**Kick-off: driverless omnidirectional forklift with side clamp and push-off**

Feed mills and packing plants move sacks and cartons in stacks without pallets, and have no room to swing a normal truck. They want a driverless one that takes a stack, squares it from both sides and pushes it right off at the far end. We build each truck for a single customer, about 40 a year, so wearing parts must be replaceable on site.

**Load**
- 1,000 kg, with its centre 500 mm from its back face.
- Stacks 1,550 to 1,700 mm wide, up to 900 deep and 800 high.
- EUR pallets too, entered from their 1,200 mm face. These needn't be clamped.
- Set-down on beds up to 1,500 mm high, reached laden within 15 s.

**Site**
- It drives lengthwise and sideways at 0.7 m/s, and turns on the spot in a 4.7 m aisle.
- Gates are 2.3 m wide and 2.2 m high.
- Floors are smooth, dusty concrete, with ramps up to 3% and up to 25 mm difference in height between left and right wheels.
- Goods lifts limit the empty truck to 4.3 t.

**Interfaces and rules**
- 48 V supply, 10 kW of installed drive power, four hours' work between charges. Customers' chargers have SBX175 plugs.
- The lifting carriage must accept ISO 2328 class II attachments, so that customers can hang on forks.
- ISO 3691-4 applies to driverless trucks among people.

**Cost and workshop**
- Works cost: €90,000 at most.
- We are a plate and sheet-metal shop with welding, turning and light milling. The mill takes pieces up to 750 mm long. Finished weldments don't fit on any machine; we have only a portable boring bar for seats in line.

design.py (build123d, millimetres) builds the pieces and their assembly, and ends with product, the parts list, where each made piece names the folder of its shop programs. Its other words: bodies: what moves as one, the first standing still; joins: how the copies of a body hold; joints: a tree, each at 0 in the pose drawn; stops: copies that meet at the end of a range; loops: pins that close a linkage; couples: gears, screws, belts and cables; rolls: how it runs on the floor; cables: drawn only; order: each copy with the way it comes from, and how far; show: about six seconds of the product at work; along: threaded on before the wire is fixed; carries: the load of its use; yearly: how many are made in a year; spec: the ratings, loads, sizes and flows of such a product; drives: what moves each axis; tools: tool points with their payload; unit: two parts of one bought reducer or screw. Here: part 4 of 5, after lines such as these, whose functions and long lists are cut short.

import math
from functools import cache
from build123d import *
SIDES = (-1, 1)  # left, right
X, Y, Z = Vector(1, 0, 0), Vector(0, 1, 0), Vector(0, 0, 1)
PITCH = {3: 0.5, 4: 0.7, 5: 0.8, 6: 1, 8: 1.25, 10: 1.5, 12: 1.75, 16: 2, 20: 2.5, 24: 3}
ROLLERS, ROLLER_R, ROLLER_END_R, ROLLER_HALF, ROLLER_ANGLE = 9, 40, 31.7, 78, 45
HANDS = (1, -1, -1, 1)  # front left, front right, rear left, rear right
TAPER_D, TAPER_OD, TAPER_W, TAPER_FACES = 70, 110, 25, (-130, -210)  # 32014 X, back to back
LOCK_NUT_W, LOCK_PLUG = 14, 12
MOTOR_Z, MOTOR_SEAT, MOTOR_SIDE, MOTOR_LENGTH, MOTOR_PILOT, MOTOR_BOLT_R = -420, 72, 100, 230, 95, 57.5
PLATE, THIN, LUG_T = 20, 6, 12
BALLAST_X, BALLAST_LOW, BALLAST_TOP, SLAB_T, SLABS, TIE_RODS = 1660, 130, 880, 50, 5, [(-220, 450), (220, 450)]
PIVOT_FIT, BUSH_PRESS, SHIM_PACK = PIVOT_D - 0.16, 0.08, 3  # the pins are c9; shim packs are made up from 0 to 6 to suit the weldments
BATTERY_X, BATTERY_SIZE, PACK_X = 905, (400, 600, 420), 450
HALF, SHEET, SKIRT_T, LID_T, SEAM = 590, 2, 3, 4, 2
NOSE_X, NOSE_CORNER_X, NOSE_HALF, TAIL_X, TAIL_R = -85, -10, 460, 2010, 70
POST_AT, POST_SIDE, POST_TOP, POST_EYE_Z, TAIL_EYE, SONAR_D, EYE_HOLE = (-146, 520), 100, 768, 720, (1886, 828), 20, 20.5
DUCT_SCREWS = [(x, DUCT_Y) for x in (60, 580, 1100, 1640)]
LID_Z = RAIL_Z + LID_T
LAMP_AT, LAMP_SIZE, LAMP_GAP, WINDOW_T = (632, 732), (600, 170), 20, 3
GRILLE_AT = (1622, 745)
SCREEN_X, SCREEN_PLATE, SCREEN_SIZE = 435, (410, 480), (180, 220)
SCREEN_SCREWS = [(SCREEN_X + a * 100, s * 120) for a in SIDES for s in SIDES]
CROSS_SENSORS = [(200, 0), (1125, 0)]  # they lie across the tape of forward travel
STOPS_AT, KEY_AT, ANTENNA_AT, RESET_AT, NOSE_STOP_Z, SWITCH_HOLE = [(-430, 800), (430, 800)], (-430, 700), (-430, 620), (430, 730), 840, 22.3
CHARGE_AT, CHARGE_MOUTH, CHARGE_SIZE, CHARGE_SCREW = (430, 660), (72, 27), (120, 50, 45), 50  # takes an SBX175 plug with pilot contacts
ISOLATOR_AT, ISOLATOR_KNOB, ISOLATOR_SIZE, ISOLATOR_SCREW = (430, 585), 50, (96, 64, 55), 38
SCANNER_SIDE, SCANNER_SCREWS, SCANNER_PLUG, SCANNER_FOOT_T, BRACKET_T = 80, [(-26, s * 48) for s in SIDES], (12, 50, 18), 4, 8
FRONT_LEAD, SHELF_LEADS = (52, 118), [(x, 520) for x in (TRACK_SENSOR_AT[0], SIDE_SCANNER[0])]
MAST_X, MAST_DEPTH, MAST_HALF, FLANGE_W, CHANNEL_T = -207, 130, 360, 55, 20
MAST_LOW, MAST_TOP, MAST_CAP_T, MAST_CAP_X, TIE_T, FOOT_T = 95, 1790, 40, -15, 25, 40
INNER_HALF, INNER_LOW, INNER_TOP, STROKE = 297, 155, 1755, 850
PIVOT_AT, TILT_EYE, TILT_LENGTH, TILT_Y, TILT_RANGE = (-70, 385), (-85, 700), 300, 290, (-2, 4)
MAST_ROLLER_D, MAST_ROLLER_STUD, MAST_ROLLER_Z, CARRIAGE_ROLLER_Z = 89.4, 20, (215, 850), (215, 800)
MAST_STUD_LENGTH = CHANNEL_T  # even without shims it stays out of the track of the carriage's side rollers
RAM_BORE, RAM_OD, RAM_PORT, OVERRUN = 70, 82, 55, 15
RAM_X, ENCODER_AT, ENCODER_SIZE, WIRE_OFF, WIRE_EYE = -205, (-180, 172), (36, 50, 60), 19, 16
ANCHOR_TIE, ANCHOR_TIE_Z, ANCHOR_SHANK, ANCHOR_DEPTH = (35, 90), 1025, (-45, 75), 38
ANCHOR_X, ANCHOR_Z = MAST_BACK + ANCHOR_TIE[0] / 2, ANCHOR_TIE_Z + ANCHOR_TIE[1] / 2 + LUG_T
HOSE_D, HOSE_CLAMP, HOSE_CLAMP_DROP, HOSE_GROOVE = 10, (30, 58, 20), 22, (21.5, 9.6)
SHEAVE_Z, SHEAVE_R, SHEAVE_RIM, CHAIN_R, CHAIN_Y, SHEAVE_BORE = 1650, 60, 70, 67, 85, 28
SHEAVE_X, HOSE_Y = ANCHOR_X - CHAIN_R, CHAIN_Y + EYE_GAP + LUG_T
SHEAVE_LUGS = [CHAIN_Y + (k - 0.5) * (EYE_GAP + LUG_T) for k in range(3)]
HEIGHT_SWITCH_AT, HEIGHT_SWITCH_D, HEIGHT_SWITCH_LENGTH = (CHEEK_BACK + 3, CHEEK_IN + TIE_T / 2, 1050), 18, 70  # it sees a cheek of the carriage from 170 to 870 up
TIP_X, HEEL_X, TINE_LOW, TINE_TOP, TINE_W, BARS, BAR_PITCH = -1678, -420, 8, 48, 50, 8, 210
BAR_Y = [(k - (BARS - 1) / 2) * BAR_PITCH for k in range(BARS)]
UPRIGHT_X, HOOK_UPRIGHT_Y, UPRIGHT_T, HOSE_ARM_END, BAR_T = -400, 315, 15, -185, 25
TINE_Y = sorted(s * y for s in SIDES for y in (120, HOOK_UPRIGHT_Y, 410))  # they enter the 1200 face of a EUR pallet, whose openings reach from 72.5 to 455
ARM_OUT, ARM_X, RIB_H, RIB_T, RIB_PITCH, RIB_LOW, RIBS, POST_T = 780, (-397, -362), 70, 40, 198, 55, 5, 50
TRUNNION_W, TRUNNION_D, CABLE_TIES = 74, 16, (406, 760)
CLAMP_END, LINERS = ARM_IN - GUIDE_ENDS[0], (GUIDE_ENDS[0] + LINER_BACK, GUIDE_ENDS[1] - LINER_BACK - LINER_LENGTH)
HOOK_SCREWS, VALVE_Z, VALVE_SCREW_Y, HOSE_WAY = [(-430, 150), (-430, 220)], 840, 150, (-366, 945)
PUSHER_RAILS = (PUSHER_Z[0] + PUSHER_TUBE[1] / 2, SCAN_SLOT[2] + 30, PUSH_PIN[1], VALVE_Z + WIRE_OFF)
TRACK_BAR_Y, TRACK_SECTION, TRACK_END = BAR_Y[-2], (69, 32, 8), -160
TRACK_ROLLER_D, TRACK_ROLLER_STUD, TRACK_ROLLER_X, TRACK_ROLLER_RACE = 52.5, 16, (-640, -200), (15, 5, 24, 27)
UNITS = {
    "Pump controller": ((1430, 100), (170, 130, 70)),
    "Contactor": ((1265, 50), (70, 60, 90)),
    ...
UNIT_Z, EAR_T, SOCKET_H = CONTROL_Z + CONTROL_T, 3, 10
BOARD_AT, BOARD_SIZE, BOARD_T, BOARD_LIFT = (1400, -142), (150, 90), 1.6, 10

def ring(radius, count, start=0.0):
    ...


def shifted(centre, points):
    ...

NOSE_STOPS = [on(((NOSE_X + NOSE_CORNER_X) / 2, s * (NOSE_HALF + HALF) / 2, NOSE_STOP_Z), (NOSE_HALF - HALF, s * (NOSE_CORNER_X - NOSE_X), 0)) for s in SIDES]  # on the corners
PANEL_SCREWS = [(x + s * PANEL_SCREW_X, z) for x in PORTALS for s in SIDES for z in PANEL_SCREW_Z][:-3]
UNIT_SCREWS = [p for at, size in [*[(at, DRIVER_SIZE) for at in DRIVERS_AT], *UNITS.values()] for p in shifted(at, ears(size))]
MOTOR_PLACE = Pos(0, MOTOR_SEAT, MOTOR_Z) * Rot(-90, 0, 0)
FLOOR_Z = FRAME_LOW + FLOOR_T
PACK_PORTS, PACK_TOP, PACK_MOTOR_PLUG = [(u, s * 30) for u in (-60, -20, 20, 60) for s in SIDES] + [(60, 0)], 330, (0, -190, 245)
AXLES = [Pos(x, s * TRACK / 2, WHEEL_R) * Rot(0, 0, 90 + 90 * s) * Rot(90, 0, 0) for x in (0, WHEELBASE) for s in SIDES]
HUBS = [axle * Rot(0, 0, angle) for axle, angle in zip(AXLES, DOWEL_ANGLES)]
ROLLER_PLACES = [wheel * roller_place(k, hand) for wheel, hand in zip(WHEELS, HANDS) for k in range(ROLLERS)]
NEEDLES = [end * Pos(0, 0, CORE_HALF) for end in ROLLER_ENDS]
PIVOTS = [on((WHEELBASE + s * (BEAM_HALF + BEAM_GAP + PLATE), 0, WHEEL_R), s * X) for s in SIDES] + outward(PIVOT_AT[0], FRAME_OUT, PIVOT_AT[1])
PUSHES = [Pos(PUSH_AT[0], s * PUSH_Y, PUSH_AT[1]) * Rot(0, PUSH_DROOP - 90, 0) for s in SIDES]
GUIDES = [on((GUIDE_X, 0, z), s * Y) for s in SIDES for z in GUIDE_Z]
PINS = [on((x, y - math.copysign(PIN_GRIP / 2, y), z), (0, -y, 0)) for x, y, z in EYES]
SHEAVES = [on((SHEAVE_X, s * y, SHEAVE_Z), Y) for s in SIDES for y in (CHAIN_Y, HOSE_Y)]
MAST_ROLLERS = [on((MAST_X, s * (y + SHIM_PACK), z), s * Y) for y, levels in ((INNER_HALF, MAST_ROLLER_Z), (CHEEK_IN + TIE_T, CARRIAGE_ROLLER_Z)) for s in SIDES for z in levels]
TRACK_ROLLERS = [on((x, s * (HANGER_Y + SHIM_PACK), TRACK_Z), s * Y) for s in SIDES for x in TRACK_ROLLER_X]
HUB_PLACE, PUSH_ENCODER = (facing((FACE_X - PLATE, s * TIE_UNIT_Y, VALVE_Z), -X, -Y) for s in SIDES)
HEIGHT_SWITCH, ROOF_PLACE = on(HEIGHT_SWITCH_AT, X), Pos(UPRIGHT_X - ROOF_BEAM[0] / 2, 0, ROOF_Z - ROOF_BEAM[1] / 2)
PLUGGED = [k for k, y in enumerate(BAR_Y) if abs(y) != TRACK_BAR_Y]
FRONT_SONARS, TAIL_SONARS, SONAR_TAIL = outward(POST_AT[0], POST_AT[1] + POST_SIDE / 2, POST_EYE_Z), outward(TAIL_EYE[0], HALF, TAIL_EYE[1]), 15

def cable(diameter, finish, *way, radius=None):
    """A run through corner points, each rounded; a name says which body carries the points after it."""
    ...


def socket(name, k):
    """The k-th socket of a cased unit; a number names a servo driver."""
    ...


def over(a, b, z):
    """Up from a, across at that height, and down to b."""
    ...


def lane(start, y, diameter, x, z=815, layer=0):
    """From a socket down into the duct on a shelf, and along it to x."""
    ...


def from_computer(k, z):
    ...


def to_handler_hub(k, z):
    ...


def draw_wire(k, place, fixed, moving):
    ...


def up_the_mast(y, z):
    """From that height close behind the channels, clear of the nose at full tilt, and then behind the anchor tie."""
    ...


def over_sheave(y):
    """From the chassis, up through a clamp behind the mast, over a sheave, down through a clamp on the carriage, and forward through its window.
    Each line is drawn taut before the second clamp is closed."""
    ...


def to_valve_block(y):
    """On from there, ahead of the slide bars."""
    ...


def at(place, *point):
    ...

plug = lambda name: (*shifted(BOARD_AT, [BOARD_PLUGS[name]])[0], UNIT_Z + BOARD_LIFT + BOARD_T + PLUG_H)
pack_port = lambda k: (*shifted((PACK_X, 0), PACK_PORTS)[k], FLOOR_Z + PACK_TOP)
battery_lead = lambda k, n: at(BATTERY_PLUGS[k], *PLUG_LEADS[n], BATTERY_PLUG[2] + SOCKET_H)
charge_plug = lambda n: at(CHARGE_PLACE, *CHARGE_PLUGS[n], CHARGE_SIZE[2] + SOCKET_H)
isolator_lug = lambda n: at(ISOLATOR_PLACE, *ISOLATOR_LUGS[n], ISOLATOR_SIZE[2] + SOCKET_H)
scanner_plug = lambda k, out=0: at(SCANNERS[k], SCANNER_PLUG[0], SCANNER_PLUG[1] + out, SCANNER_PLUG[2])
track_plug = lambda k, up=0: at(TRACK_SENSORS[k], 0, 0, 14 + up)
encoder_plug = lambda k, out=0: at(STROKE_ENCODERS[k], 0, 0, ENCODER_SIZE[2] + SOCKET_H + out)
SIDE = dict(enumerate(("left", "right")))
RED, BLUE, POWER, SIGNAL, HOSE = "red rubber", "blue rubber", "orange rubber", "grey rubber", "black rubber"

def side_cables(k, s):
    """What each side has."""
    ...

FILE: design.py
# Supply rails
#   48 V, 200 A: battery plus, plug, 250 A fuse, isolator on the tail, contactor, bus block; battery minus, plug, bus block; 70 mm2 each. The block feeds four servo drivers (40 A, peak 80 A;
#     2 x 10 mm2, fused 63 A) and the pump controller (100 A; 2 x 25 mm2, fused 125 A). The pump runs only at creep speed, so the two loads don't add.
#     Charging has a plug and a pair of 50 mm2 cores of its own, fused in the battery and dead until the socket's pilot contacts are bridged.
#   24 V, 20 A: the converter, on its own fuse between isolator and contactor, and woken by the key switch. It feeds computer, safety relay, scanners, both hubs, and the valve board's logic and lamps.
#   24 V safe, 10 A: from the safety relay to the contactor's coil, to the valve board's solenoids, and along the drivers' bus cable to their torque-off inputs and brake outputs.
# Motors: each wheel motor and its brake hang on their driver by one power cable (4 x 6 + 2 x 1 mm2), its encoder by one signal cable; the pump motor hangs on the pump controller.
# Safety: a lead from each wheel's safety encoder gives the relay speed and direction, by which it picks the scanners' fields. A warning field slows the truck; a protective field, or too high a speed,
#   brakes it and then takes off the torque; a stop button also drops the contactor, until the reset button is pressed. The charging socket's pilot lead keeps the torque off while a plug is in.
#   The relay reads the handler's height twice, from the height encoder and the height switch, and stops the truck if they disagree. No height mutes a scanner.
#   The truck travels with the handler 300 up. With it 60 up or less, it creeps at 0.3 m/s, while the front scanner looks over the tines through the push plate's slot, its field ending at the load,
#   and the sonars in the arms' lowest tips watch beside the load. Between those heights, with the pusher out, or with a load standing low before the scanner, it doesn't drive forward.
# Inputs: body sonars, four track sensors, inclinometer and the lift pressure, which tells of a load, go to the sensor hub.
#   The four tip sonars, the three stroke encoders and the clamp pressure go to the handler hub, which has a cable of its own to the safety relay.
# Outputs: the valve board switches four solenoids of the pack, six of the handler by the twelve-core handler cable, and both lamp boards. Screen, loudspeakers and antenna hang on the computer.
# One CAN cable runs from the computer through safety relay, hub, valve board, pump controller and drivers to the battery's management.
# Oil: the pack has lift, lower and two tilt valves, and feeds the handler by a pressure and a return hose. The valve block there gives each clamp cylinder 140 bar and the pusher 40.
# No lead crosses the battery's way out once its plugs are pulled; the screen's has a loop, so that the lid can be lifted and unplugged.
CABLES = [
    *[run for k, s in enumerate(SIDES) for run in side_cables(k, s)],
    cable(16, RED, *over(battery_lead(0, 0), socket("Main fuse", 0), 830)),
    *[cable(16, RED, *over(start, (start[0], isolator_lug(n)[1], 630), 890), (1760, isolator_lug(n)[1], 630), (1860, *isolator_lug(n)[1:]), isolator_lug(n))
      for n, start in enumerate((socket("Main fuse", 2), socket("Contactor", 0)))],
    cable(16, RED, *over(socket("Contactor", 1), socket("Bus block", 3), 835)),
    cable(16, BLUE, *over(battery_lead(0, 1), socket("Bus block", 0), 830)),
    *[cable(15, POWER, *over(socket("Bus block", n), socket(k, 0), 812 + 17 * k)) for k, n in enumerate((2, 5, 4, 7))],
    cable(22, POWER, *over(socket("Bus block", 6), socket("Pump controller", 1), 820)),
    cable(22, POWER, *lane(socket("Pump controller", 0), -427, 22, PACK_X + 70, 872), (PACK_X + 70, -427, 715), (PACK_X, PACK_MOTOR_PLUG[1], 715), at(Pos(PACK_X, 0, FLOOR_Z), *PACK_MOTOR_PLUG)),
    *[cable(13, finish, *over(battery_lead(1, n), (battery_lead(1, n)[0], *charge_plug(n)[1:]), 780 + 25 * (1 - n)), charge_plug(n)) for n, finish in enumerate((RED, BLUE))],
    cable(5, SIGNAL, *over(socket("Safety relay", 21), (socket("Safety relay", 21)[0] + 20, *charge_plug(2)[1:]), 920), charge_plug(2)),
    cable(6, RED, *over(socket("Contactor", 0), socket("Main fuse", 1), 800)),
    cable(6, RED, *over(socket("Main fuse", 3), socket("Converter", 1), 760)),
    cable(6, BLUE, *over(socket("Bus block", 1), socket("Converter", 0), 790)),
    *[cable(6, SIGNAL, *over(socket("Converter", k), end, z)) for k, end, z in ((2, socket("Safety relay", 2), 805), (3, socket("Sensor hub", 6), 798), (7, socket("Computer", 0), 770), (6, plug("supply"), 760))],
    cable(6, SIGNAL, *over(socket("Converter", 4), (socket("Converter", 4)[0], -400, KEY_AT[1]), 790), (1850, -400, KEY_AT[1]), (1900, *KEY_AT), (TAIL_X - 45, *KEY_AT)),
    *[cable(6, SIGNAL, *over(socket("Safety relay", k), end, z)) for k, end, z in ((3, socket("Contactor", 2), 815), (4, plug("supply"), 810), (5, socket(2, 5), 820), (12, socket("Computer", 2), 805), (13, socket("Sensor hub", 7), 805))],
    cable(6, SIGNAL, *over(socket("Safety relay", 10), (socket("Safety relay", 10)[0], *RESET_AT), 852), (TAIL_X - 45, *RESET_AT)),
    cable(6, SIGNAL, *lane(socket("Safety relay", 11), 438, 6, 40, 838), (40, 438, 760), at(NOSE_STOPS[1], 0, 0, -100), at(NOSE_STOPS[1], 0, 0, -45)),
    cable(6, SIGNAL, at(NOSE_STOPS[0], 0, 0, -45), at(NOSE_STOPS[0], 0, 0, -100), *[at(Pos(0, 0, 6) * NOSE_STOPS[1], 0, 0, z) for z in (-100, -45)]),  # the nose's two stop buttons are in series
    cable(6, SIGNAL, *lane(socket("Safety relay", 7), 421, 6, 110, 830), (110, 421, 620), (110, FRONT_LEAD[0], 620), (110, *FRONT_LEAD), (-195, *FRONT_LEAD), scanner_plug(0, 18), scanner_plug(0)),
    cable(6, SIGNAL, *lane(socket("Safety relay", 6), -454, 6, 1700, 830), (1700, -454, 640), (1950, -380, 640), (1950, -100, 640), (1950, -100, scanner_plug(3)[2]), scanner_plug(3, 50), scanner_plug(3)),
    *[cable(6, SIGNAL, *over(a, b, 795)) for a, b in ((socket("Pump controller", 3), socket(3, 4)), (socket(3, 3), socket(1, 4)), (socket(1, 3), socket(0, 3)), (socket(0, 4), socket(2, 3)),
                                                      (socket(2, 4), battery_lead(0, 2)), (socket("Pump controller", 2), plug("bus")), (socket("Sensor hub", 10), plug("bus")))],
    cable(7, SIGNAL, *lane(socket("Computer", 1), 430, 7, 480, 875), (480, 430, 880), (480, -200, 880), (400, -200, 880), (400, 60, 880), (400, 60, LID_Z - 35)),
    *[cable(4, SIGNAL, *from_computer(n, 880), (GRILLE_AT[0], s * 490, 880), (GRILLE_AT[0], s * 490, GRILLE_AT[1]), (GRILLE_AT[0], s * (HALF - SHEET - 32), GRILLE_AT[1])) for n, s in zip((4, 3), SIDES)],
    cable(5, HOSE, *from_computer(5, 868), (1680, ANTENNA_AT[0], 868), (1680, *ANTENNA_AT), (TAIL_X - 14, *ANTENNA_AT)),  # coaxial
    cable(8, SIGNAL, *lane(plug("pack"), -410, 8, 500), *over((500, -410, 0), pack_port(6), 640)[1:]),
    cable(5, SIGNAL, *lane(socket("Sensor hub", 13), -442, 5, 490, 826), *over((490, -442, 0), pack_port(8), 655)[1:]),
    *[cable(5, SIGNAL, *lane(socket("Sensor hub", 11 + k), s * 449, 5, x, 834), (x, s * 449, 620), (x, s * 180, 620), (x, s * 180, 125), track_plug(2 + k, 41), track_plug(2 + k)) for k, (s, x) in enumerate(zip(SIDES, (120, CROSS_SENSORS[1][0])))],
    cable(HOSE_D, SIGNAL, *lane(plug("handler"), 411, HOSE_D, 500, 860), (500, 411, 775), (380, HOSE_Y - 5.5, 775), *to_valve_block(HOSE_Y - 5.5), radius=CHAIN_R),
    cable(HOSE_D, SIGNAL, *lane(socket("Safety relay", 20), 458, HOSE_D, 470, 865), (470, 458, 775), (360, HOSE_Y + 5.5, 775), *over_sheave(HOSE_Y + 5.5),
          (to_handler_hub(0, 0)[0][0], HOSE_Y + 5.5, 728), *to_handler_hub(0, 728), radius=CHAIN_R),
    cable(5, SIGNAL, *lane(socket("Sensor hub", 8), -461, 5, 100, 822), (100, -461, 785), (20, -320, 785), "mast", (-128, -320, 785), (-128, -380, 785), (MAST_X + 61, -380, 785)),
    cable(5, SIGNAL, *lane(socket("Safety relay", 18), 444, 5, 100, 822), (100, 444, 785), (10, 380, 785), (10, ENCODER_AT[1], 785), *up_the_mast(ENCODER_AT[1], 785)[:-1],
          *over(up_the_mast(ENCODER_AT[1], 785)[-1], (*ENCODER_AT, ANCHOR_Z + ENCODER_SIZE[2] + SOCKET_H), 1190)[1:]),
    cable(5, SIGNAL, *lane(socket("Safety relay", 19), 434, 5, 90, 880, layer=1), (90, 434, 797), (10, 370, 797), (10, HEIGHT_SWITCH_AT[1], 797), *up_the_mast(HEIGHT_SWITCH_AT[1], 797)[:-1],
          at(HEIGHT_SWITCH, 0, 0, HEIGHT_SWITCH_LENGTH + 35), at(HEIGHT_SWITCH, 0, 0, HEIGHT_SWITCH_LENGTH), radius=15),
    draw_wire(3, Pos(*ENCODER_AT, ANCHOR_Z), "mast", "inner mast"),
    draw_wire(2, PUSH_ENCODER, "carriage", "pusher"),
    cable(5, SIGNAL, "carriage", encoder_plug(2), encoder_plug(2, 35), (encoder_plug(2, 35)[0], 185, VALVE_Z), (encoder_plug(2, 35)[0], 185, 920), *to_handler_hub(9, 920)),
    cable(6, SIGNAL, "carriage", (-385, -120, VALVE_Z + 40), (-385, -120, 926), *to_handler_hub(8, 926)),
    cable(14, HOSE, *over(pack_port(0), (150, 0, MAST_LOW + 20), 480), (-60, 0, MAST_LOW + 20), "mast", (RAM_X + RAM_PORT, 0, MAST_LOW + 20)),
    *[cable(HOSE_D, HOSE, pack_port(n), (*pack_port(n)[:2], 775), (300, y, 775), *to_valve_block(y), radius=CHAIN_R) for n, y in ((1, 5.5 - HOSE_Y), (7, -5.5 - HOSE_Y))],
]


# Pieces

ORANGE, BLACK, GREY = "#e27c06 paint", "#2a2b2e paint", "#77797d paint"
S355, S235, DC01, C45 = "structural steel S355", "mild steel S235", "steel DC01", "steel C45"


def made(material, finish, names):
    return {name: {"folder": name.lower().replace(" ", "_"), "material": material, "finish": finish} for name in names.split(", ")}


def standard(sold_as, names, finish="blackened steel"):
    return {name: {"bought": sold_as, "finish": finish} for name in names.split(", ")}


def bought(sold_as, finish, grams, material="steel", threads=(), **more):
    return {"bought": sold_as, "finish": finish, "material": material, "grams": grams, **({"threads": list(threads)} if threads else {}), **more}


def thread(size, start, end, male=False, pitch=None):
    return {"male": male, "d": size, "pitch": pitch or PITCH[size], "from": list(start), "to": list(end)}


REDUCER = "right-angle planetary reducer, frame 142, 80:1, 450 N m, peak 900, hollow output 40"
MOTOR = "servo motor 48 V 1.5 kW 3000 rpm, frame 100, with 24 V brake 8 N m and two-output safety encoder"
LIFT_CYLINDER = "hydraulic cylinder 70/45 x 850, 160 bar, with hose-burst valve"
TILT_CYLINDER = "hydraulic cylinder 63/30 x 33, 160 bar, with spherical eyes and load-holding valve"
CLAMP_CYLINDER = "hydraulic cylinder 40/28 x 250, 160 bar, with check valve"
PUSH_CYLINDER = "hydraulic cylinder 40/25 x 1000, 160 bar, with trunnion head and spherical rod eye"
MAST_ROLLER = "combined mast roller bearing 90 mm with M20 stud"
TRACK_ROLLER = "combined roller bearing 52.5 mm with M16 stud"
THRUST_BEARING = "needle thrust bearing AXK 3047 with two washers AS 3047, 30x47x4"
RAM_TOP = INNER_TOP - MAST_LOW

PIECES = {
    **made(S355, ORANGE, "Floor, Side plate, Front plate, Front bulkhead, Beam wall, Ballast wall, Ballast floor, Tilt anchor, Beam end, Beam web, Pivot boss"),
    **made(S235, ORANGE, "Shelf, Portal, Screw strip, Sill, Deck rail, Left front arch, Right front arch, Rear arch, Left skirt, Right skirt, Fender, Nose filler, Sensor post, Post cap"),
    **made(S235, ORANGE, "Sensor bracket, Front scanner bracket, Side scanner bracket"),
    **made(DC01, ORANGE, "Nose band, Nose shoulder, Nose top, Left lamp panel, Right lamp panel, Left rear panel, Right rear panel, Tail band, Tail shoulder, Tail skirt, Tail top"),
    **made("aluminium 5052-H32", GREY, "Front lid, Rear lid, Screen plate"),
    **made(DC01, BLACK, "Hood"),
    **made(S235, BLACK, "Hood foot, Ballast slab"),
    **made(S235, "zinc steel", "Control plate"),
    **made(S355, BLACK, "Outer channel, Mast foot, Mast cap, Tilt tie, Anchor tie, Hoist eye, Pivot lug, Tilt lug, Anchor plate, Inner channel, Inner foot, Crosshead, Sheave lug, Hose keeper"),
    **made(S355, BLACK, "Carriage face, Carriage bar, Carriage cheek, Chain beam, Heel bar, Tine, Outer tine, Hook upright, Outer upright, Guide tube, Frame tie, Roof beam, Roof bar, Track bar, Sonar cap, Hose guard, Lower hook"),
    **made(S355, BLACK, "Roof stub, Roof bridge, Arm post, Post end, Rod bracket, Arm rib, Toe rib, Arm pad, Push plate, Pusher stile, Pusher rail, Pusher lug, Hanger"),
    **made(S355, "chrome", "Slide bar"),
    **made(C45, "steel", "Right hand disc, Left hand disc"),
    **made(C45, "zinc steel", "Pivot pin, Cylinder pin, Sheave pin, Roller sleeve"),
    **made(C45, "blackened steel", "Hub, Bearing housing, Sheave"),
    **made(C45, "#f4761c paint", "Hub cap"),
    **made("alloy steel 42CrMo4", "steel", "Drive shaft"),
    **made("case-hardening steel 16MnCr5", "steel", "Roller axle"),
    **made("aluminium 6061-T6", "aluminium", "Roller core"),
    **made("rubber", "#8a5a24 plastic", "Roller tread"),
    **made("acetal (POM)", "black plastic", "Hose clamp"),
    **made("acrylic", "#9aa3a3 plastic", "Lamp window"),  # opal
    **made("rubber EPDM", "black rubber", "Deck strip"),
    **made("FR4", "green", "Valve board, Lamp board"),
    # Every screw that goes into a tapped hole is set with medium threadlocker.
    **standard("ISO4762 M3x6", "Board screw"),
    **standard("ISO4762 M4x8", "Lamp screw"),
    **standard("ISO4762 M5x8", "Unit screw"),
    **standard("ISO4762 M5x12", "Encoder screw, Hub screw, Scanner screw"),
    **standard("ISO4762 M5x30", "Track screw"),
    **standard("ISO4762 M5x50", "Inclinometer screw", "zinc steel"),
    **standard("ISO4762 M6x16", "Control screw"),
    **standard("ISO4762 M6x30", "Hose clamp screw"),
    **standard("ISO4762 M8x25", "Motor screw, Cap screw, Valve screw"),
    **standard("ISO4762 M8x30", "Pivot screw"),
    **standard("ISO4762 M8x40", "Keeper screw"),
    **standard("ISO4762 M10x16", "Floor screw"),

    **standard("ISO4762 M10x30", "Disc screw, Anchor screw"),
    **standard("ISO4762 M10x35", "Reducer screw"),
    **standard("ISO4762 M10x40", "Crosshead screw"),
    **standard("ISO4762 M12x30", "Housing screw"),
    **standard("ISO4762 M16x45", "Ram screw, Hook screw, Clamp screw"),
    **standard("ISO4762 M16x60", "Foot screw"),
    **standard("ISO7380 M4x6", "Post screw", ORANGE),
    **standard("ISO7380 M4x12", "Screen screw", "zinc steel"),
    **standard("ISO7380 M4x12", "Window screw", ORANGE),
    **standard("ISO7380 M5x8", "Duct screw", "zinc steel"),
    **standard("ISO7380 M5x12", "Socket screw, Screen plate screw", "zinc steel"),
    **standard("ISO7380 M6x8", "Panel screw", ORANGE),
    **standard("ISO7380 M6x10", "Deck screw, Hood screw", "zinc steel"),
    **standard("ISO7380 M8x16", "Tail screw", "zinc steel"),
    **standard("ISO7040 M10", "Roller nut", "zinc steel"),
    **standard("ISO4032 M16", "Anchor nut", "zinc steel"),
    **standard("ISO7040 M20", "Ballast nut", "zinc steel"),
    **standard("ISO4035 M20x1.5", "Sonar nut", "zinc steel"),
    **standard("CLINCH M5", "Clinch nut", "zinc steel"),
    **standard("ISO7089 M20", "Ballast washer", "zinc steel"),
    **standard("ROD M20x300", "Tie rod", "zinc steel"),
    **standard("ISO2338 12x40", "Disc dowel", "steel"),
    **standard("GLAND M12", "Lead gland", "black plastic"),
    "Hub key": bought("parallel key DIN 6885 A 18x11x100", "steel", 150),
    "Reducer key": bought("parallel key DIN 6885 A 12x8x63", "steel", 45),
    "Shim": bought("shim ring DIN 988 25x35x1", "steel", 4),
    "Pivot shim": bought("pack of shim rings 50x70, 3 thick in steps of 0.25", "steel", 44),
    "Mast shim": bought("pack of shim rings 20x56, 3 thick in steps of 0.25", "steel", 50),
    "Track shim": bought("pack of shim rings 16x36, 3 thick in steps of 0.25", "steel", 19),
    "Hose clamp washer": bought("large washer ISO 7093 M6", "zinc steel", 3),
    "Clamp washer": bought("hardened washer ISO 7092 M16, 17x28x2.5, 300 HV", "blackened steel", 8),
    "Lock plug": bought("socket screw plug M12x12", "blackened steel", 8, threads=[thread(LOCK_PLUG, (0, 0, 0), (0, 0, -12), True)]),
    "Wire eye": bought("eye screw M5x8", "zinc steel", 6, threads=[thread(5, (0, 0, 0), (0, 0, -8), True)]),
    "Circlip": bought("circlip DIN 471 25x1.2", "blackened steel", 2, "spring steel", flexible=True),
    "Lock nut": bought("bearing lock nut KMK 14, M70x2, with locking screw", "steel", 270, threads=[thread(TAPER_D, (0, 0, 0), (0, 0, -14), pitch=2)]),
    "Taper cone": bought("tapered roller bearing 32014 X, 70x110x25", "steel", 560),
    "Taper cup": bought("tapered roller bearing 32014 X, 70x110x25", "steel", 280),
    "Needle outer": bought("needle bearing without inner ring NK 32/20, 32x42x20", "steel", 68),
    "Thrust cage": bought(THRUST_BEARING, "steel", 18),
    "Thrust washer": bought(THRUST_BEARING, "steel", 8),
    "Lip seal": bought("shaft seal 85x110x10 NBR", "black rubber", 50, "rubber NBR"),
    "Pivot bush": bought("flanged oiled bronze bush 50x60x25, flange 70x5", "bronze", 180, "sintered bronze"),
    "Sheave bush": bought("wrapped self-lubricating bronze bush 25x28x30", "bronze", 30, "phosphor bronze"),
    "Guide bush": bought("wrapped acetal-lined steel bush 60x65x40 with grease pockets", "bronze", 140),
    "Buffer": bought("rubber buffer 30x20 with M8 stud", "black rubber", 30, "rubber NR", [thread(8, (0, 0, 0), (0, 0, -12), True)]),
    "Beam plug": bought("ribbed tube plug 70x60", "black plastic", 25, "LDPE"),
    "Rib plug": bought("ribbed tube plug 70x40, wall 4", "black plastic", 18, "LDPE"),
    "Bar plug": bought("ribbed tube plug 70x40", "black plastic", 18, "LDPE"),
    "Stile plug": bought("ribbed tube plug 80x40", "black plastic", 20, "LDPE"),
    "Nose grommet": bought("cable grommet 6 for a 16 hole, wall 2", "black rubber", 2, "rubber EPDM"),
    "Shelf grommet": bought("cable grommet 6 for a 30 hole, wall 6", "black rubber", 8, "rubber EPDM"),
    "Lead bush": bought("flanged cable bush 10x16x75", "black plastic", 11, "PA6"),
    "Cover cap": bought("cover cap 64 with M8 stud", "#2a2b2e plastic", 6, "PA6", [thread(8, (0, 0, 0), (0, 0, -10), True)]),
    "Cable duct": bought("slotted cable duct 120x40, cut to 1770", "grey plastic", 900, "PVC"),
    "Lid pull": bought("recessed pull for a cut-out of 100x30", "#77797d plastic", 30, "ABS"),
    "Cable tie": bought("cable tie 250x4.8", "white plastic", 1, "PA6", flexible=True),
    "Board spacer": bought("hexagon spacer M3x10, male and female", "brass", 2, "brass C360", [thread(3, (0, 0, 0), (0, 0, -5), True), thread(3, (0, 0, BOARD_LIFT), (0, 0, BOARD_LIFT - 7))]),
    "Lamp spacer": bought("hexagon spacer M4x20, tapped through", "brass", 5, "brass C360", [thread(4, (0, 0, 0), (0, 0, LAMP_GAP))]),
    "Panel nut": bought("panel nut M22x1.5", "zinc steel", 10, threads=[thread(22, (0, 0, 0), (0, 0, 6), pitch=1.5)]),
    "Switch nut": bought("sensor nut M18x1", "zinc steel", 6, threads=[thread(HEIGHT_SWITCH_D, (0, 0, 0), (0, 0, 4), pitch=1)]),
    "Trunnion screw": bought("shoulder screw ISO 7379 16x16 M12", "blackened steel", 75, threads=[thread(12, (0, 0, 0), (0, 0, -18), True)]),
    "Chain anchor": bought("leaf chain anchor bolt BL534 M16x120", "blackened steel", 330, threads=[thread(16, (0, 0, ANCHOR_SHANK[1]), (0, 0, ANCHOR_SHANK[0]), True)]),
    "Mast roller stud": bought(MAST_ROLLER, "steel", 700, threads=[thread(MAST_ROLLER_STUD, (0, 0, 0), (0, 0, -MAST_STUD_LENGTH), True)]),
    "Mast roller": bought(MAST_ROLLER, "steel", 950),
    "Track roller stud": bought(TRACK_ROLLER, "steel", 200, threads=[thread(TRACK_ROLLER_STUD, (0, 0, 0), (0, 0, -UPRIGHT_T - SHIM_PACK), True)]),
    "Track roller": bought(TRACK_ROLLER, "steel", 190),
    "Reducer case": bought(REDUCER, "grey paint", 15000, threads=[thread(8, at(MOTOR_PLACE, u, v, 0), at(MOTOR_PLACE, u, v, -15)) for u, v in ring(MOTOR_BOLT_R, 4, 45)]),
    "Reducer output": bought(REDUCER, "steel", 5000),
    "Reducer input": bought(REDUCER, "steel", 400),
    "Motor stator": bought(MOTOR, "black paint", 7000),
    "Motor rotor": bought(MOTOR, "steel", 2300),
    "Lift barrel": bought(LIFT_CYLINDER, BLACK, 14500, threads=[thread(16, (0, 0, 0), (0, 0, 24))]),
    "Lift rod": bought(LIFT_CYLINDER, "chrome", 21000, threads=[thread(16, (0, 0, RAM_TOP), (0, 0, RAM_TOP - 24))]),
    "Tilt barrel": bought(TILT_CYLINDER, BLACK, 5000),
    "Tilt rod": bought(TILT_CYLINDER, "chrome", 2000),
    "Clamp barrel": bought(CLAMP_CYLINDER, BLACK, 3200, threads=[thread(16, (0, 0, 0), (0, 0, 24))]),
    "Clamp rod": bought(CLAMP_CYLINDER, "chrome", 1900, threads=[thread(16, (0, 0, CLAMP_END), (0, 0, CLAMP_END - 26))]),
    "Push barrel": bought(PUSH_CYLINDER, BLACK, 10000, threads=[thread(12, (0, s * TRUNNION_W / 2, 0), (0, s * (TRUNNION_W / 2 - 21), 0)) for s in SIDES]),
    "Push rod": bought(PUSH_CYLINDER, "chrome", 5000),
    "Power pack": bought("hydraulic power pack 48 V 4 kW, 140 bar, 15 L/min, with 8 L tank, filter, relief valve, solenoid manifold and lift pressure sensor", "grey paint", 48000),
    "Valve block": bought("solenoid valve block 24 V, three sections, with pressure reducer, flow divider and clamp pressure sensor", "aluminium", 7500, "aluminium"),
    "Battery": bought("LiFePO4 battery 48 V 210 Ah with protection, thermistors, management, a fused and switched charging port, and two sockets DIN 43589", "#30507a paint", 150000),
    "Battery plug": bought("battery plug DIN 43589 48 V 320 A with handle and auxiliary contacts", "black plastic", 700, "PA6 V0"),
    "Battery isolator": bought("lockable rotary battery isolator 48 V 300 A", "red plastic", 450, "PA6-GF30 V0", [thread(5, (s * ISOLATOR_SCREW, 0, 0), (s * ISOLATOR_SCREW, 0, 12)) for s in SIDES]),
    "Servo driver": bought("servo driver 48 V 40 A, peak 80 A, with CAN, brake output and safe torque off", "dark grey paint", 1300, "aluminium"),
    "Pump controller": bought("pump motor controller 48 V 200 A with CAN", "aluminium", 1900, "aluminium"),
    "Contactor": bought("contactor 48 V 300 A with precharge, coil 24 V", "black plastic", 900, "PBT-GF30 V0"),
    "Main fuse": bought("fuse holder with fuses 250 A and 15 A", "black plastic", 250, "PBT-GF30 V0"),
    "Bus block": bought("two-pole distribution block 300 A, fused outputs", "grey plastic", 700, "PBT-GF30 V0"),
    "Converter": bought("DC converter 48 V to 24 V 500 W with enable input", "aluminium", 900, "aluminium"),
    "Safety relay": bought("configurable two-channel safety relay 24 V 10 A, with motion monitors for five encoders, field switching, monitored reset and CAN", "yellow plastic", 1500, "PC V0"),
    "Sensor hub": bought("CAN sensor input module 24 V", "black plastic", 300, "PBT-GF30"),
    "Handler hub": bought("two-channel safety input module 24 V for sonars and encoders, 10 sockets", "yellow plastic", 280, "PBT-GF30"),
    "Computer": bought("navigation computer 24 V 40 W with CAN and radio", "aluminium", 2000, "aluminium"),
    "Touch screen": bought("touch screen 10 inch 24 V 8 W", "black plastic", 1100, "PC", [thread(4, (u, v, 0), (u, v, -11)) for u, v in shifted((-SCREEN_X, 0), SCREEN_SCREWS)]),
    "Loudspeaker": bought("loudspeaker 76 mm 8 ohm 10 W", "black plastic", 150, "ABS"),
    "Front sonar": bought("ultrasonic sensor 24 V, barrel M20x1.5, 40 mm face", "dark grey plastic", 70, "PBT-GF30", [thread(SONAR_D, (0, 0, 0), (0, 0, -POST_SIDE - SONAR_TAIL), True, 1.5)]),
    "Tail sonar": bought("ultrasonic sensor 24 V, barrel M20x1.5, 25 mm face", "black plastic", 25, "PBT-GF30", [thread(SONAR_D, (0, 0, 0), (0, 0, -SHEET - SONAR_TAIL), True, 1.5)]),
    "Tip sonar": bought("safety ultrasonic sensor 24 V, PL d, barrel M20x1.5, 25 mm face", "black plastic", 30, "PBT-GF30", [thread(SONAR_D, (0, 0, 0), (0, 0, -BRACKET_T - SONAR_TAIL), True, 1.5)]),
    "Track sensor": bought("magnetic track sensor 24 V", "aluminium", 300, "aluminium"),
    "Inclinometer": bought("inclinometer 24 V with CAN", "#33383d paint", 450, "aluminium"),
    "Height encoder": bought("safety draw-wire encoder 24 V, 2 m, with wire-break detection", "aluminium", 300, "aluminium"),
    "Height switch": bought("inductive safety switch 24 V, PL d, barrel M18x1, range 5", "stainless steel", 70, threads=[thread(HEIGHT_SWITCH_D, (0, 0, HEIGHT_SWITCH_LENGTH), (0, 0, 0), True, 1)]),
    "Stroke encoder": bought("draw-wire encoder 24 V, 1.25 m", "aluminium", 280, "aluminium"),
    "Scanner": bought("safety laser scanner 24 V, 3 m, 270 degrees", "dark grey plastic", 600, "PC"),
    "Charging socket": bought("charging socket SBX175, 48 V 175 A, with two pilot contacts", "grey plastic", 300, "PC V0", [thread(5, (s * CHARGE_SCREW, 0, 0), (s * CHARGE_SCREW, 0, 12)) for s in SIDES]),
    "Stop button": bought("emergency stop button 22 mm, two break contacts", "red plastic", 60, "PA6", [thread(22, (0, 0, 0), (0, 0, -14), True, 1.5)]),
    "Reset button": bought("push button 22 mm, one make contact", "blue plastic", 40, "PA6", [thread(22, (0, 0, 0), (0, 0, -14), True, 1.5)]),
    "Antenna": bought("puck antenna 2.4 and 5 GHz, stud M22x1.5", "black plastic", 60, "ASA", [thread(22, (0, 0, 0), (0, 0, -14), True, 1.5)]),
    "Key switch": bought("key switch 22 mm", "black plastic", 60, "PA6", [thread(22, (0, 0, 0), (0, 0, -14), True, 1.5)]),
}
PIECES["Ballast wall"]["threads"] = [thread(20, (BALLAST_X - PLATE, y, z), (BALLAST_X, y, z)) for y, z in TIE_RODS]
PIECES["Anchor tie"]["threads"] = [thread(16, (ANCHOR_X, s * CHAIN_Y, ANCHOR_TIE[1] / 2), (ANCHOR_X, s * CHAIN_Y, ANCHOR_TIE[1] / 2 - ANCHOR_DEPTH)) for s in SIDES]
PIECES["Sonar cap"]["threads"] = [thread(SONAR_D, (0, 0, BRACKET_T), (0, 0, 0), pitch=1.5)]


# Bodies, joins and order


def some(name, count, batch=0):
    """That many copies of a piece: the first batch of them, or a later one."""
    return [f"{name}-{batch * count + k + 1}" for k in range(count)]


def lot(batch=0, **counts):
    return [copy for name, count in counts.items() for copy in some(name.replace("_", " "), count, batch)]


def one(name, k=0):
    return f"{name}-{k + 1}"


def joined(how, first, *others):
    return [[first, other, how] for other in others]


def put(what, way=None, travel=60, **more):
    step = {"put": [what] if isinstance(what, str) else what, **more}
    return step if way is None else {**step, "from": [round(v, 5) for v in way], "travel": travel}


def group(name, *steps):
    return {"group": name, "steps": list(steps)}


def aim(place, way=Z):
    return (place * Pos(way)).position - place.position


def hinge(name, parent, place, **more):
    return {"name": name, "type": "hinge", "on": parent, "moves": name, "at": list(place.position), "axis": list(aim(place)), **more}


def slide(name, parent, moves, point, way, travel):
    return {"name": name, "type": "slide", "on": parent, "moves": moves, "at": list(point), "axis": list(way), "range": list(travel)}


CORNERS = ("front left", "front right", "rear left", "rear right")
discs = lambda k: some("Right hand disc" if HANDS[k] > 0 else "Left hand disc", 2, k // 2)
skirt = lambda k: one(f"{SIDE[k].title()} skirt")
front_liner = lambda k: one(f"{SIDE[k].title()} front arch")
axle_unit = lambda k: lot(k, Bearing_housing=1, Housing_screw=8, Taper_cup=2, Lip_seal=1, Lock_plug=1, Reducer_case=1, Reducer_screw=4, Motor_stator=1, Motor_screw=4)
PUSHER_TUBES, TINES = some("Pusher rail", len(PUSHER_RAILS)), some("Tine", len(TINE_Y))
arm_ribs = lambda k: [one("Toe rib", k), *some("Arm rib", RIBS - 1, k)]

BODIES = {
    "chassis": [one("Floor")],
    "rear beam": lot(Beam_end=2, Beam_web=2, Pivot_boss=2, Buffer=2, Pivot_bush=2) + axle_unit(2) + axle_unit(3),
    **{f"{corner} wheel": discs(k) + lot(k, Hub=1, Disc_dowel=2, Disc_screw=16, Hub_cap=1, Cap_screw=2, Drive_shaft=1, Taper_cone=2, Lock_nut=1, Hub_key=1, Reducer_key=1, Reducer_output=1,
                                         Roller_axle=ROLLERS, Roller_sleeve=2 * ROLLERS, Thrust_washer=2 * ROLLERS, Roller_nut=2 * ROLLERS) for k, corner in enumerate(CORNERS)},
    **{f"{corner} rotor": lot(k, Motor_rotor=1, Reducer_input=1) for k, corner in enumerate(CORNERS)},
    **{f"roller {k + 1}": lot(k, Roller_core=1, Roller_tread=1, Needle_outer=2, Thrust_cage=2) for k in range(len(ROLLER_PLACES))},
    "mast": lot(Outer_channel=2, Mast_foot=1, Mast_cap=1, Tilt_tie=1, Anchor_tie=1, Hoist_eye=2, Pivot_lug=2, Tilt_lug=4, Anchor_plate=1, Anchor_screw=4, Lift_barrel=1, Foot_screw=1,
                Hose_clamp=2, Hose_clamp_washer=4, Hose_clamp_screw=4, Chain_anchor=2, Anchor_nut=2, Inclinometer=1, Inclinometer_screw=2, Height_encoder=1, Height_switch=1, Switch_nut=1)
            + lot(1, Pivot_bush=2, Cylinder_pin=2, Shim=2, Circlip=2) + lot(3, Encoder_screw=2),
    "inner mast": lot(Inner_channel=2, Inner_foot=1, Crosshead=1, Crosshead_screw=4, Sheave_lug=6, Sheave_pin=2, Hose_keeper=2, Keeper_screw=4, Lift_rod=1, Ram_screw=1, Mast_shim=4, Mast_roller_stud=4)
                  + lot(3, Shim=2, Circlip=2, Wire_eye=1),
    "carriage": TINES + lot(Carriage_face=1, Carriage_bar=2, Carriage_cheek=2, Chain_beam=1, Heel_bar=1, Outer_tine=2, Hook_upright=2, Outer_upright=4, Guide_tube=4, Guide_bush=8,
                            Frame_tie=1, Roof_beam=1, Roof_stub=2, Roof_bridge=2, Beam_plug=2, Roof_bar=BARS, Bar_plug=len(PLUGGED), Sonar_cap=2, Tip_sonar=2, Lead_bush=2, Lead_gland=2, Track_bar=2, Hose_guard=2,
                            Lower_hook=2, Hook_screw=4, Clamp_barrel=2, Clamp_screw=2, Valve_block=1, Valve_screw=2, Handler_hub=1, Hub_screw=2, Stroke_encoder=3, Encoder_screw=6)
                + lot(1, Mast_shim=4, Mast_roller_stud=4, Chain_anchor=2, Anchor_nut=2, Hose_clamp=2, Hose_clamp_washer=4, Hose_clamp_screw=4) + lot(2, Anchor_nut=2),
    "pusher": PUSHER_TUBES + lot(Push_plate=1, Pusher_stile=2, Stile_plug=2, Pusher_lug=4, Hanger=2, Track_shim=4, Track_roller_stud=4) + lot(2, Cylinder_pin=2, Shim=2, Circlip=2, Wire_eye=1),
    **{f"track roller {k + 1}": lot(k, Track_roller=1) for k in range(len(TRACK_ROLLERS))},
    **{f"sheave {k + 1}": lot(k, Sheave=1, Sheave_bush=1) for k in range(len(SHEAVES))},
    **{f"mast roller {k + 1}": lot(k, Mast_roller=1) for k in range(len(MAST_ROLLERS))},
    **{name: parts for k, side in SIDE.items() for name, parts in (
        (f"{side} arm", arm_ribs(k) + lot(k, Arm_post=1, Post_end=2, Rod_bracket=1, Rib_plug=RIBS - 1, Arm_pad=1, Slide_bar=2, Cover_cap=2, Clamp_rod=1, Clamp_washer=1, Wire_eye=1)
         + lot(2 + k, Clamp_screw=1, Sonar_cap=1, Tip_sonar=1, Lead_gland=1)),
        (f"{side} tilt barrel", lot(k, Tilt_barrel=1)), (f"{side} tilt rod", lot(k, Tilt_rod=1)),
        (f"{side} push barrel", lot(k, Push_barrel=1, Trunnion_screw=2, Cable_tie=2)), (f"{side} push rod", lot(k, Push_rod=1)))},
}


def side_joins(k):
    """The joins of one side. Welds are MAG fillets, but for the bevelled butts of outer tines and post ends; the arm pads and the push plate are stitch-welded."""
    return [
        *joined("weld", one("Side plate", k), *lot(Floor=1, Front_plate=1, Front_bulkhead=1, Beam_wall=2, Ballast_wall=1, Ballast_floor=1), *lot(k, Shelf=1, Rear_arch=1, Sensor_bracket=1, Side_scanner_bracket=1, Fender=1), front_liner(k)),
        *joined("weld", one("Front bulkhead"), *some("Tilt anchor", 2, k)),
        *joined("weld", skirt(k), *lot(k, Shelf=1, Rear_arch=1, Fender=1), front_liner(k)),
        *joined("weld", one("Fender", k), *lot(k, Nose_filler=1, Sensor_post=1)),
        *joined("weld", one("Sensor post", k), one("Post cap", k)),
        *joined("weld", one("Shelf", k), *some("Portal", 3), *some("Sill", 2, k)),
        *[[strip, portal, "weld"] for strip, portal in zip(some("Screw strip", 3, k), some("Portal", 3))],
        *joined("weld", one("Beam end", k), *some("Beam web", 2)),
        *joined("weld", one("Outer channel", k), *lot(Mast_foot=1, Mast_cap=1, Tilt_tie=1, Anchor_tie=1), *lot(k, Hoist_eye=1, Pivot_lug=1)),
        *joined("weld", one("Tilt tie"), *some("Tilt lug", 2, k)),
        *joined("weld", one("Inner channel", k), one("Inner foot")),
        *joined("weld", one("Crosshead"), *some("Sheave lug", len(SHEAVE_LUGS), k)),
        *joined("weld", one("Carriage cheek", k), *lot(Carriage_bar=2, Chain_beam=1)),
        *joined("weld", one("Carriage face"), one("Carriage bar", k)),
        *joined("weld", one("Hook upright", k), TINES[1 + 3 * k], *lot(Roof_beam=1, Frame_tie=1), *some("Guide tube", 2, k)),
        *[pair for upright in some("Outer upright", 2, k) for pair in joined("weld", upright, one("Heel bar"), *lot(k, Roof_stub=1, Guide_tube=2))],
        *joined("weld", one("Roof stub", k), *lot(k, Roof_bridge=1, Track_bar=1), *some("Roof bar", 2, 3 * k)),
        *joined("weld", one("Outer upright", 2 * k + 1), one("Hose guard", k)),
        *joined("weld", one("Arm post", k), *lot(k, Post_end=2, Rod_bracket=1), *arm_ribs(k)[1:-1]),
        *[[end, rib, "weld"] for end, rib in zip(some("Post end", 2, k), arm_ribs(k)[::RIBS - 1])],
        [one("Toe rib", k), one("Sonar cap", 2 + k), "weld"],
        *joined("weld", one("Roof bar", BAR_Y.index(SIDES[k] * TRACK_BAR_Y)), *lot(k, Track_bar=1, Sonar_cap=1)),
        *joined("weld", one("Arm pad", k), *arm_ribs(k)),
        *joined("weld", one("Pusher stile", k), *PUSHER_TUBES, one("Push plate")),
        [PUSHER_TUBES[2], one("Pusher lug", 1 + k), "weld"],
        [one("Pusher stile", k), one("Pusher lug", 3 * k), "weld"],
        *joined("weld", one("Hanger", k), *PUSHER_TUBES[-2:], one("Push plate")),
        [one("Pivot boss", k), one("Beam web", k), "weld"],
        [one("Pivot bush", k), one("Pivot boss", k), "press"],
        [one("Pivot bush", 2 + k), one("Pivot lug", k), "press"],
        [one("Roof stub", k), one("Lead bush", k), "press"],
        [one("Beam plug", k), one("Roof beam"), "press"],
        [one("Stile plug", k), one("Pusher stile", k), "press"],
        [one("Loudspeaker", k), one(f"{SIDE[k].title()} rear panel"), "glue"],
        *joined("tie", one("Push barrel", k), *some("Cable tie", 2, k)),
    ]


JOINS = [
    *side_joins(0), *side_joins(1),
    *joined("weld", one("Floor"), *lot(Front_plate=1, Front_bulkhead=1, Beam_wall=1)),
    *joined("weld", one("Heel bar"), *TINES, *some("Outer tine", 2)),
    *joined("weld", one("Roof beam"), *some("Roof bar", BARS)[2:-2], *some("Roof bridge", 2)),
    *joined("press", one("Battery"), *some("Battery plug", 2)),  # their sprung contacts grip
    *joined("weld", one("Push plate"), *PUSHER_TUBES),
    *joined("weld", one("Nose shoulder"), *lot(Nose_band=1, Nose_top=1)),
    *joined("weld", one("Tail band"), *lot(Tail_shoulder=1, Tail_skirt=1)),
    *joined("glue", one("Front lid"), *some("Deck strip", 3)),
    *joined("press", one("Front lid"), *lot(Clinch_nut=4, Lid_pull=2)),
    *joined("press", one("Rear lid"), *some("Lid pull", 2, 1)),
    *[[one("Bar plug", n), one("Roof bar", k), "press"] for n, k in enumerate(PLUGGED)],
    [one("Front plate"), one("Front scanner bracket"), "weld"],
    [one("Tail shoulder"), one("Tail top"), "weld"],
    [one("Hood"), one("Hood foot"), "weld"],
    [one("Ballast wall"), one("Ballast floor"), "weld"],
    [one("Chain beam"), one("Carriage bar"), "weld"],
    *[[one(a, k), one(b, k // each), how] for a, b, how, count, each in (
        ("Deck rail", "Portal", "weld", 3, 1), ("Rib plug", "Arm rib", "press", 2 * (RIBS - 1), 1), ("Guide bush", "Guide tube", "press", 8, 2),
        ("Slide bar", "Arm post", "press", 4, 2), ("Sheave bush", "Sheave", "press", 4, 1),
        ("Taper cup", "Bearing housing", "press", 8, 2), ("Taper cone", "Drive shaft", "press", 8, 2), ("Lip seal", "Bearing housing", "press", 4, 1), ("Disc dowel", "Hub", "press", 8, 2),
        ("Roller tread", "Roller core", "overmould", 36, 1), ("Needle outer", "Roller core", "press", 72, 2), ("Circlip", "Cylinder pin", "snap", 6, 1)) for k in range(count)],
    *[[one("Circlip", 6 + k), one("Sheave pin", k), "snap"] for k in SIDE],
]


def both_sides(what, travel=60, sign=1):
    """A step from the left and one from the right; what gives the copies of a side."""
    return [put(what(k), sign * s * Y, travel) for k, s in enumerate(SIDES)]


def each_side(name, count=1, travel=60, sign=1):
    return both_sides(lambda k: some(name, count, k), travel, sign)


def pinned(k, *way_out):
    """A cylinder pin goes in from the middle of the truck."""
    return [put(one("Cylinder pin", k), path=[list(aim(PINS[k]) * 200), *way_out]), put(one("Shim", k), path=[list(aim(PINS[k]) * -15), *way_out]), put(one("Circlip", k), -aim(PINS[k]), 15)]


def tilt_steps(k, s):
    """Down through the deck, forward through the bulkhead, and up between the lugs."""
    deck = [[0, 0, 110], [600, 0, 0], [0, 0, 300]]
    return [put(lot(k, Tilt_barrel=1, Tilt_rod=1), path=[[0, 0, -80], [0, -s * (TILT_Y - 60), 0], [450, 0, 0], [0, 0, 450]]), *pinned(k, *deck), *pinned(2 + k, *deck)]


def roller_steps(k):
    out = aim(ROLLER_PLACES[k])
    return group(f"roller {k + 1}", put(one("Roller core", k)), put(one("Roller tread", k), out, 170),  # it is cast round the core, in its mould
                 put(one("Needle outer", 2 * k), out, 30), put(one("Roller axle", k), -out, 230), put(one("Needle outer", 2 * k + 1), -out, 90),
                 *[put(what, way, 70) for n, way in enumerate((out, -out)) for what in (lot(2 * k + n, Thrust_cage=1, Thrust_washer=1), one("Roller sleeve", 2 * k + n))])


def wheel_steps(k):
    out, rollers = aim(AXLES[k]), range(ROLLERS * k, ROLLERS * (k + 1))
    return [
        *[roller_steps(n) for n in rollers],
        group(f"{CORNERS[k]} wheel", put(one("Hub", k)),
              *[put(what, way, 50) for n, way in enumerate((out, -out)) for what in (one("Disc dowel", 2 * k + n), discs(k)[n], some("Disc screw", 8, 2 * k + n))],
              *[step for n in rollers for step in (put(f"@roller {n + 1}", aim(ROLLER_PLACES[n], X), 120), *[put(one("Roller nut", 2 * n + e), aim(NEEDLES[2 * n + e]), 40) for e in (0, 1)])]),
        put(f"@{CORNERS[k]} wheel", out, 260), put(one("Hub cap", k), out), put(some("Cap screw", 2, k), out),
    ]


def axle_steps(k):
    out, key = aim(AXLES[k]), aim(HUBS[k], X)
    return [
        group(f"{CORNERS[k]} axle", put(one("Bearing housing", k)), put(lot(2 * k, Taper_cup=1, Taper_cone=1), out), put(one("Lip seal", k), out), put(one("Drive shaft", k), out, 220),
              put(lot(2 * k + 1, Taper_cup=1, Taper_cone=1), -out, 140), put(one("Lock nut", k), -out, 120), put(one("Lock plug", k), Z, 20),
              put(one("Hub key", k), key, 30), put(one("Reducer key", k), path=[list(key * 12), list(out * -90)]),
              put(lot(k, Reducer_case=1, Reducer_output=1, Reducer_input=1), -out, 100), put(some("Reducer screw", 4, k), -out, 260)),
        put(f"@{CORNERS[k]} axle", out, 620), put(some("Housing screw", 8, k), out),
        put(lot(k, Motor_stator=1, Motor_rotor=1), Z, 100), put(some("Motor screw", 4, k), Z, 40),
    ]


def pivot_steps(k):
    return [put(one("Pivot shim", k), *((-Y, 450) if k < 2 else (Z, 800))), put(one("Pivot pin", k), aim(PIVOTS[k])), put(some("Pivot screw", 4, k), aim(PIVOTS[k]), 40)]


def arm_steps(k, s):
    return [
        group(f"{SIDE[k]} arm", put(one("Arm post", k)), put(some("Slide bar", 2, k), -s * Y), put(lot(k, Post_end=2, Rod_bracket=1), X),
              put(arm_ribs(k), -X), put(one("Arm pad", k), -s * Y), put(one("Sonar cap", 2 + k), -X),
              put(some("Cover cap", 2, k), s * Y), put([*some("Rib plug", RIBS - 1, k), one("Tip sonar", 2 + k)], -X), put([one("Wire eye", k), one("Lead gland", 2 + k)], -s * Y)),
        put(lot(k, Clamp_barrel=1, Clamp_rod=1), s * Y, 400), put(one("Clamp screw", k), -s * Y),
        put(lot(k, Push_barrel=1, Push_rod=1), -aim(PUSHES[k]), 220), *[put(one("Trunnion screw", 2 * k + n), e * Y, 40) for n, e in enumerate(SIDES)],
        put(some("Cable tie", 2, k), in_place="tied"), *pinned(4 + k),
    ]


def panel_steps(k, s):
    side, out = SIDE[k].title(), s * Y
    return [
        group(f"{SIDE[k]} lamp panel", put(one(f"{side} lamp panel")), put(one("Lamp window", k), -out), put(some("Lamp spacer", 6, k), -out), put(some("Window screw", 6, k), out),
              put(one("Lamp board", k), -out), put(some("Lamp screw", 6, k), -out)),
        group(f"{SIDE[k]} rear panel", put(one(f"{side} rear panel")), put(one("Loudspeaker", k), -out)),
        put(f"@{SIDE[k]} lamp panel", out, 150), put(f"@{SIDE[k]} rear panel", out, 150), put(some("Panel screw", len(PANEL_SCREWS), k), out),
    ]


LEFT_ARM, RIGHT_ARM = arm_steps(0, -1), arm_steps(1, 1)
ORDER = [
    # The chassis is welded
    put(one("Floor")), put(one("Front plate"), -X), put(one("Front bulkhead"), Z), put(one("Beam wall"), X), *each_side("Side plate"),
    put([one("Beam wall", 1), one("Ballast wall")], Z, 650), put(one("Ballast floor"), X, 400), put(some("Tilt anchor", 4), -X),
    put(one("Front scanner bracket"), -X), *each_side("Side scanner bracket"), *each_side("Sensor bracket"), *both_sides(lambda k: [front_liner(k), one("Rear arch", k)]), *each_side("Fender"), *each_side("Shelf"), *both_sides(skirt),
    put(some("Nose filler", 2), -X), put(some("Sensor post", 2), Z), put(some("Post cap", 2), Z), put(some("Portal", 3), Z, 400), *each_side("Screw strip", 3), put(some("Sill", 4), Z, 20), put(some("Deck rail", 3), Z),
    # Rear beam, ballast and axle units
    group("rear beam", put(one("Beam end")), put(some("Beam web", 2), Y), put(one("Beam end", 1), Y), *[put(one(name, k), aim(PIVOTS[k])) for name in ("Pivot boss", "Pivot bush") for k in SIDE], put(some("Buffer", 2), Z)),
    put("@rear beam", -Y, 1000), *pivot_steps(0), *pivot_steps(1),
    *[put(slab, X, 420) for slab in some("Ballast slab", SLABS)], put(some("Tie rod", 2), X, 380), put(some("Ballast washer", 2), X), put(some("Ballast nut", 2), X),
    *[step for k in range(4) for step in axle_steps(k)],
    # Hydraulics, controls and battery; the battery goes in and out past the others, with only the front lid off
    put(one("Power pack"), Z, 950), put(some("Floor screw", 4, 1), Z, 950),
    group("controls", put(one("Control plate")), put(some("Servo driver", 4) + [one(name) for name in UNITS], Z), put(some("Unit screw", len(UNIT_SCREWS)), Z),
          put(some("Board spacer", 4), Z), put(one("Valve board"), Z), put(some("Board screw", 4), Z)),
    put("@controls", Z, 350), put(some("Control screw", 4), Z),
    put(one("Battery"), path=[[-20, 0, 0], [0, 0, 345], [-150, 0, 0], [0, 0, 600]]), put(some("Floor screw", 4), Z, 950), put(some("Battery plug", 2), Z, 480),
    put(some("Track sensor", 4), -Z, 30), put(some("Track screw", 8), -Z, 40), *[put(what, -Z, 30) for k in (1, 2, 3) for what in (one("Scanner", k), some("Scanner screw", 2, k))],
    put(some("Cable duct", 2), X, 2100), put(some("Duct screw", 2 * len(DUCT_SCREWS)), Z), put(some("Shelf grommet", 4), Z, 30),
    *each_side("Front sonar", 1, 130), *each_side("Sonar nut", 1, 25, -1), *each_side("Post screw"),
    # The mast
    group("inner mast", put(one("Inner foot")), put(some("Inner channel", 2), Z), *each_side("Mast shim", 2), *both_sides(lambda k: lot(k, Mast_roller_stud=2, Mast_roller=2))),
    group("carriage", put(one("Carriage face")), put(some("Carriage bar", 2), X), put(one("Chain beam"), X), put(some("Carriage cheek", 2), X),
          *both_sides(lambda k: some("Mast shim", 2, 2 + k)), *both_sides(lambda k: lot(2 + k, Mast_roller_stud=2, Mast_roller=2)),
          put(some("Anchor nut", 2, 1), Z), put(some("Chain anchor", 2, 1), Z), put(some("Anchor nut", 2, 2), -Z)),
    group("crosshead", put(one("Crosshead")), put(some("Sheave lug", 6), -Z), put(one("Wire eye", 3), -Z), put(some("Hose keeper", 2), -Z, 160), put(some("Keeper screw", 4), Z),
          *[step for k in range(4) for step in (group(f"sheave {k + 1}", put(one("Sheave", k)), put(one("Sheave bush", k), Y)), put(f"@sheave {k + 1}", -Z, 140))],
          *each_side("Sheave pin", 1, 120), *both_sides(lambda k: one("Shim", 6 + k), 15, -1), *both_sides(lambda k: one("Circlip", 6 + k), 15, -1)),
    group("mast", put(one("Mast foot")), put(some("Outer channel", 2), Z), put(one("Mast cap"), Z), put(lot(Tilt_tie=1, Anchor_tie=1, Pivot_lug=2), X), put(some("Tilt lug", 4), X),
          *each_side("Hoist eye"), *both_sides(lambda k: one("Pivot bush", 2 + k)), put(lot(Lift_barrel=1, Lift_rod=1), -X, 120), put(one("Foot screw"), -Z, 80), put("@inner mast", Z, 1750),
          put("@carriage", Z, 1750), put(one("Anchor plate"), X, 130), put(some("Anchor screw", 4), Z), put(some("Anchor nut", 2), Z), put(some("Chain anchor", 2), Z),
          put(one("Height encoder"), Z), put(some("Encoder screw", 2, 3), Z, 30), put("@crosshead", Z, 300), put(lot(Crosshead_screw=4, Ram_screw=1), Z),
          put(one("Inclinometer"), -Y), put(some("Inclinometer screw", 2), -Y), put(one("Height switch"), X, 80), put(one("Switch nut"), X),
          put(some("Hose clamp", 4), X), put(some("Hose clamp washer", 8), X), put(some("Hose clamp screw", 8), X)),
    put("@mast", -X, 250), *pivot_steps(2), *pivot_steps(3), put(one("Scanner"), -X, 120), put(some("Scanner screw", 2), Z, 40),
    *tilt_steps(0, -1), *tilt_steps(1, 1),
    # The handler
    group("pusher", put(one("Push plate")), put(some("Pusher stile", 2), X), put(PUSHER_TUBES, X, 100), put(some("Pusher lug", 4), X), put(some("Hanger", 2), X, 220),
          put(some("Stile plug", 2), Z), put(one("Wire eye", 2), X), *each_side("Track shim", 2), *both_sides(lambda k: lot(k, Track_roller_stud=2, Track_roller=2))),
    LEFT_ARM[0], RIGHT_ARM[0],
    group("handler", put(one("Heel bar")), put(TINES + some("Outer tine", 2), -X, 120), put(lot(Hook_upright=2, Outer_upright=4), Z), put(one("Frame tie"), X), *each_side("Guide tube", 2, 400),
          put(lot(Roof_beam=1, Roof_stub=2), Z), put(some("Roof bridge", 2), -Z), put(some("Roof bar", BARS), -X), put(some("Track bar", 2), Z, 80), put(some("Sonar cap", 2), -X), put(some("Hose guard", 2), Z),
          put(lot(Bar_plug=len(PLUGGED), Tip_sonar=2), -X), put(some("Lead bush", 2), X, 100), *each_side("Lead gland", 1, 20),
          *[put(one("Beam plug", k), path=[[0, s * 20, 0], [0, 0, 80]]) for k, s in enumerate(SIDES)],
          *[put(one("Guide bush", 2 * k + n), way * aim(GUIDES[k]), 110) for k in range(4) for n, way in enumerate(SIDES)],
          put(lot(Valve_block=1, Handler_hub=1) + [one("Stroke encoder", 2)], -X), put(lot(Valve_screw=2, Hub_screw=2) + some("Encoder screw", 2, 2), -X),
          *each_side("Stroke encoder"), *each_side("Encoder screw", 2),
          put("@pusher", -X, 1550), *LEFT_ARM[1:], *RIGHT_ARM[1:], *both_sides(lambda k: f"@{SIDE[k]} arm", 700),
          *each_side("Clamp washer"), *both_sides(lambda k: one("Clamp screw", 2 + k))),
    put("@handler", path=[[0, 0, 28], [-1100, 0, 0]]),
    *[put(one("Lower hook", k), path=[[0, s * 62, 0], [160, 0, 0], [0, s * 450, 0]]) for k, s in enumerate(SIDES)], *each_side("Hook screw", 2, 500),
    # Wheels
    *[step for k in range(4) for step in wheel_steps(k)],
    # Covers
    group("nose", put(one("Nose band")), put(one("Nose shoulder"), Z), put(one("Nose top"), Z), put(some("Nose grommet", 2), -X, 20),
          *[step for k, stop in enumerate(NOSE_STOPS) for step in (put(one("Stop button", 2 + k), aim(stop)), put(one("Panel nut", 5 + k), -aim(stop)))]),
    put("@nose", path=[[30, 0, 0], [0, 0, 520]]),
    group("tail", put(one("Tail band")), put(one("Tail shoulder"), Z), put(one("Tail skirt"), -Z), put(one("Tail top"), Z), *each_side("Tail sonar"), *both_sides(lambda k: one("Sonar nut", 2 + k), 30, -1),
          put(lot(Charging_socket=1, Battery_isolator=1), -X), put(lot(Socket_screw=4, Stop_button=2, Key_switch=1, Antenna=1, Reset_button=1), X), put(some("Panel nut", 5), -X)),
    put("@tail", X, 300), put(some("Tail screw", 4), X), *panel_steps(0, -1), *panel_steps(1, 1),
    group("screen", put(one("Screen plate")), put(one("Touch screen"), -Z), put(some("Screen screw", 4), Z)),
    group("rear lid", put(one("Rear lid")), put(some("Lid pull", 2, 1), Z),
          group("hood", put(one("Hood")), put(one("Hood foot"), -Z)), put("@hood", Z, 100), put(some("Hood screw", 4), -Z)),
    group("front lid", put(one("Front lid")), put(some("Clinch nut", 4), -Z), put(some("Lid pull", 2), Z), put(some("Deck strip", 3), Z), put("@screen", Z), put(some("Screen plate screw", 4), Z)),
    put("@rear lid", Z), put("@front lid", Z), put(some("Deck screw", 11), Z),
]
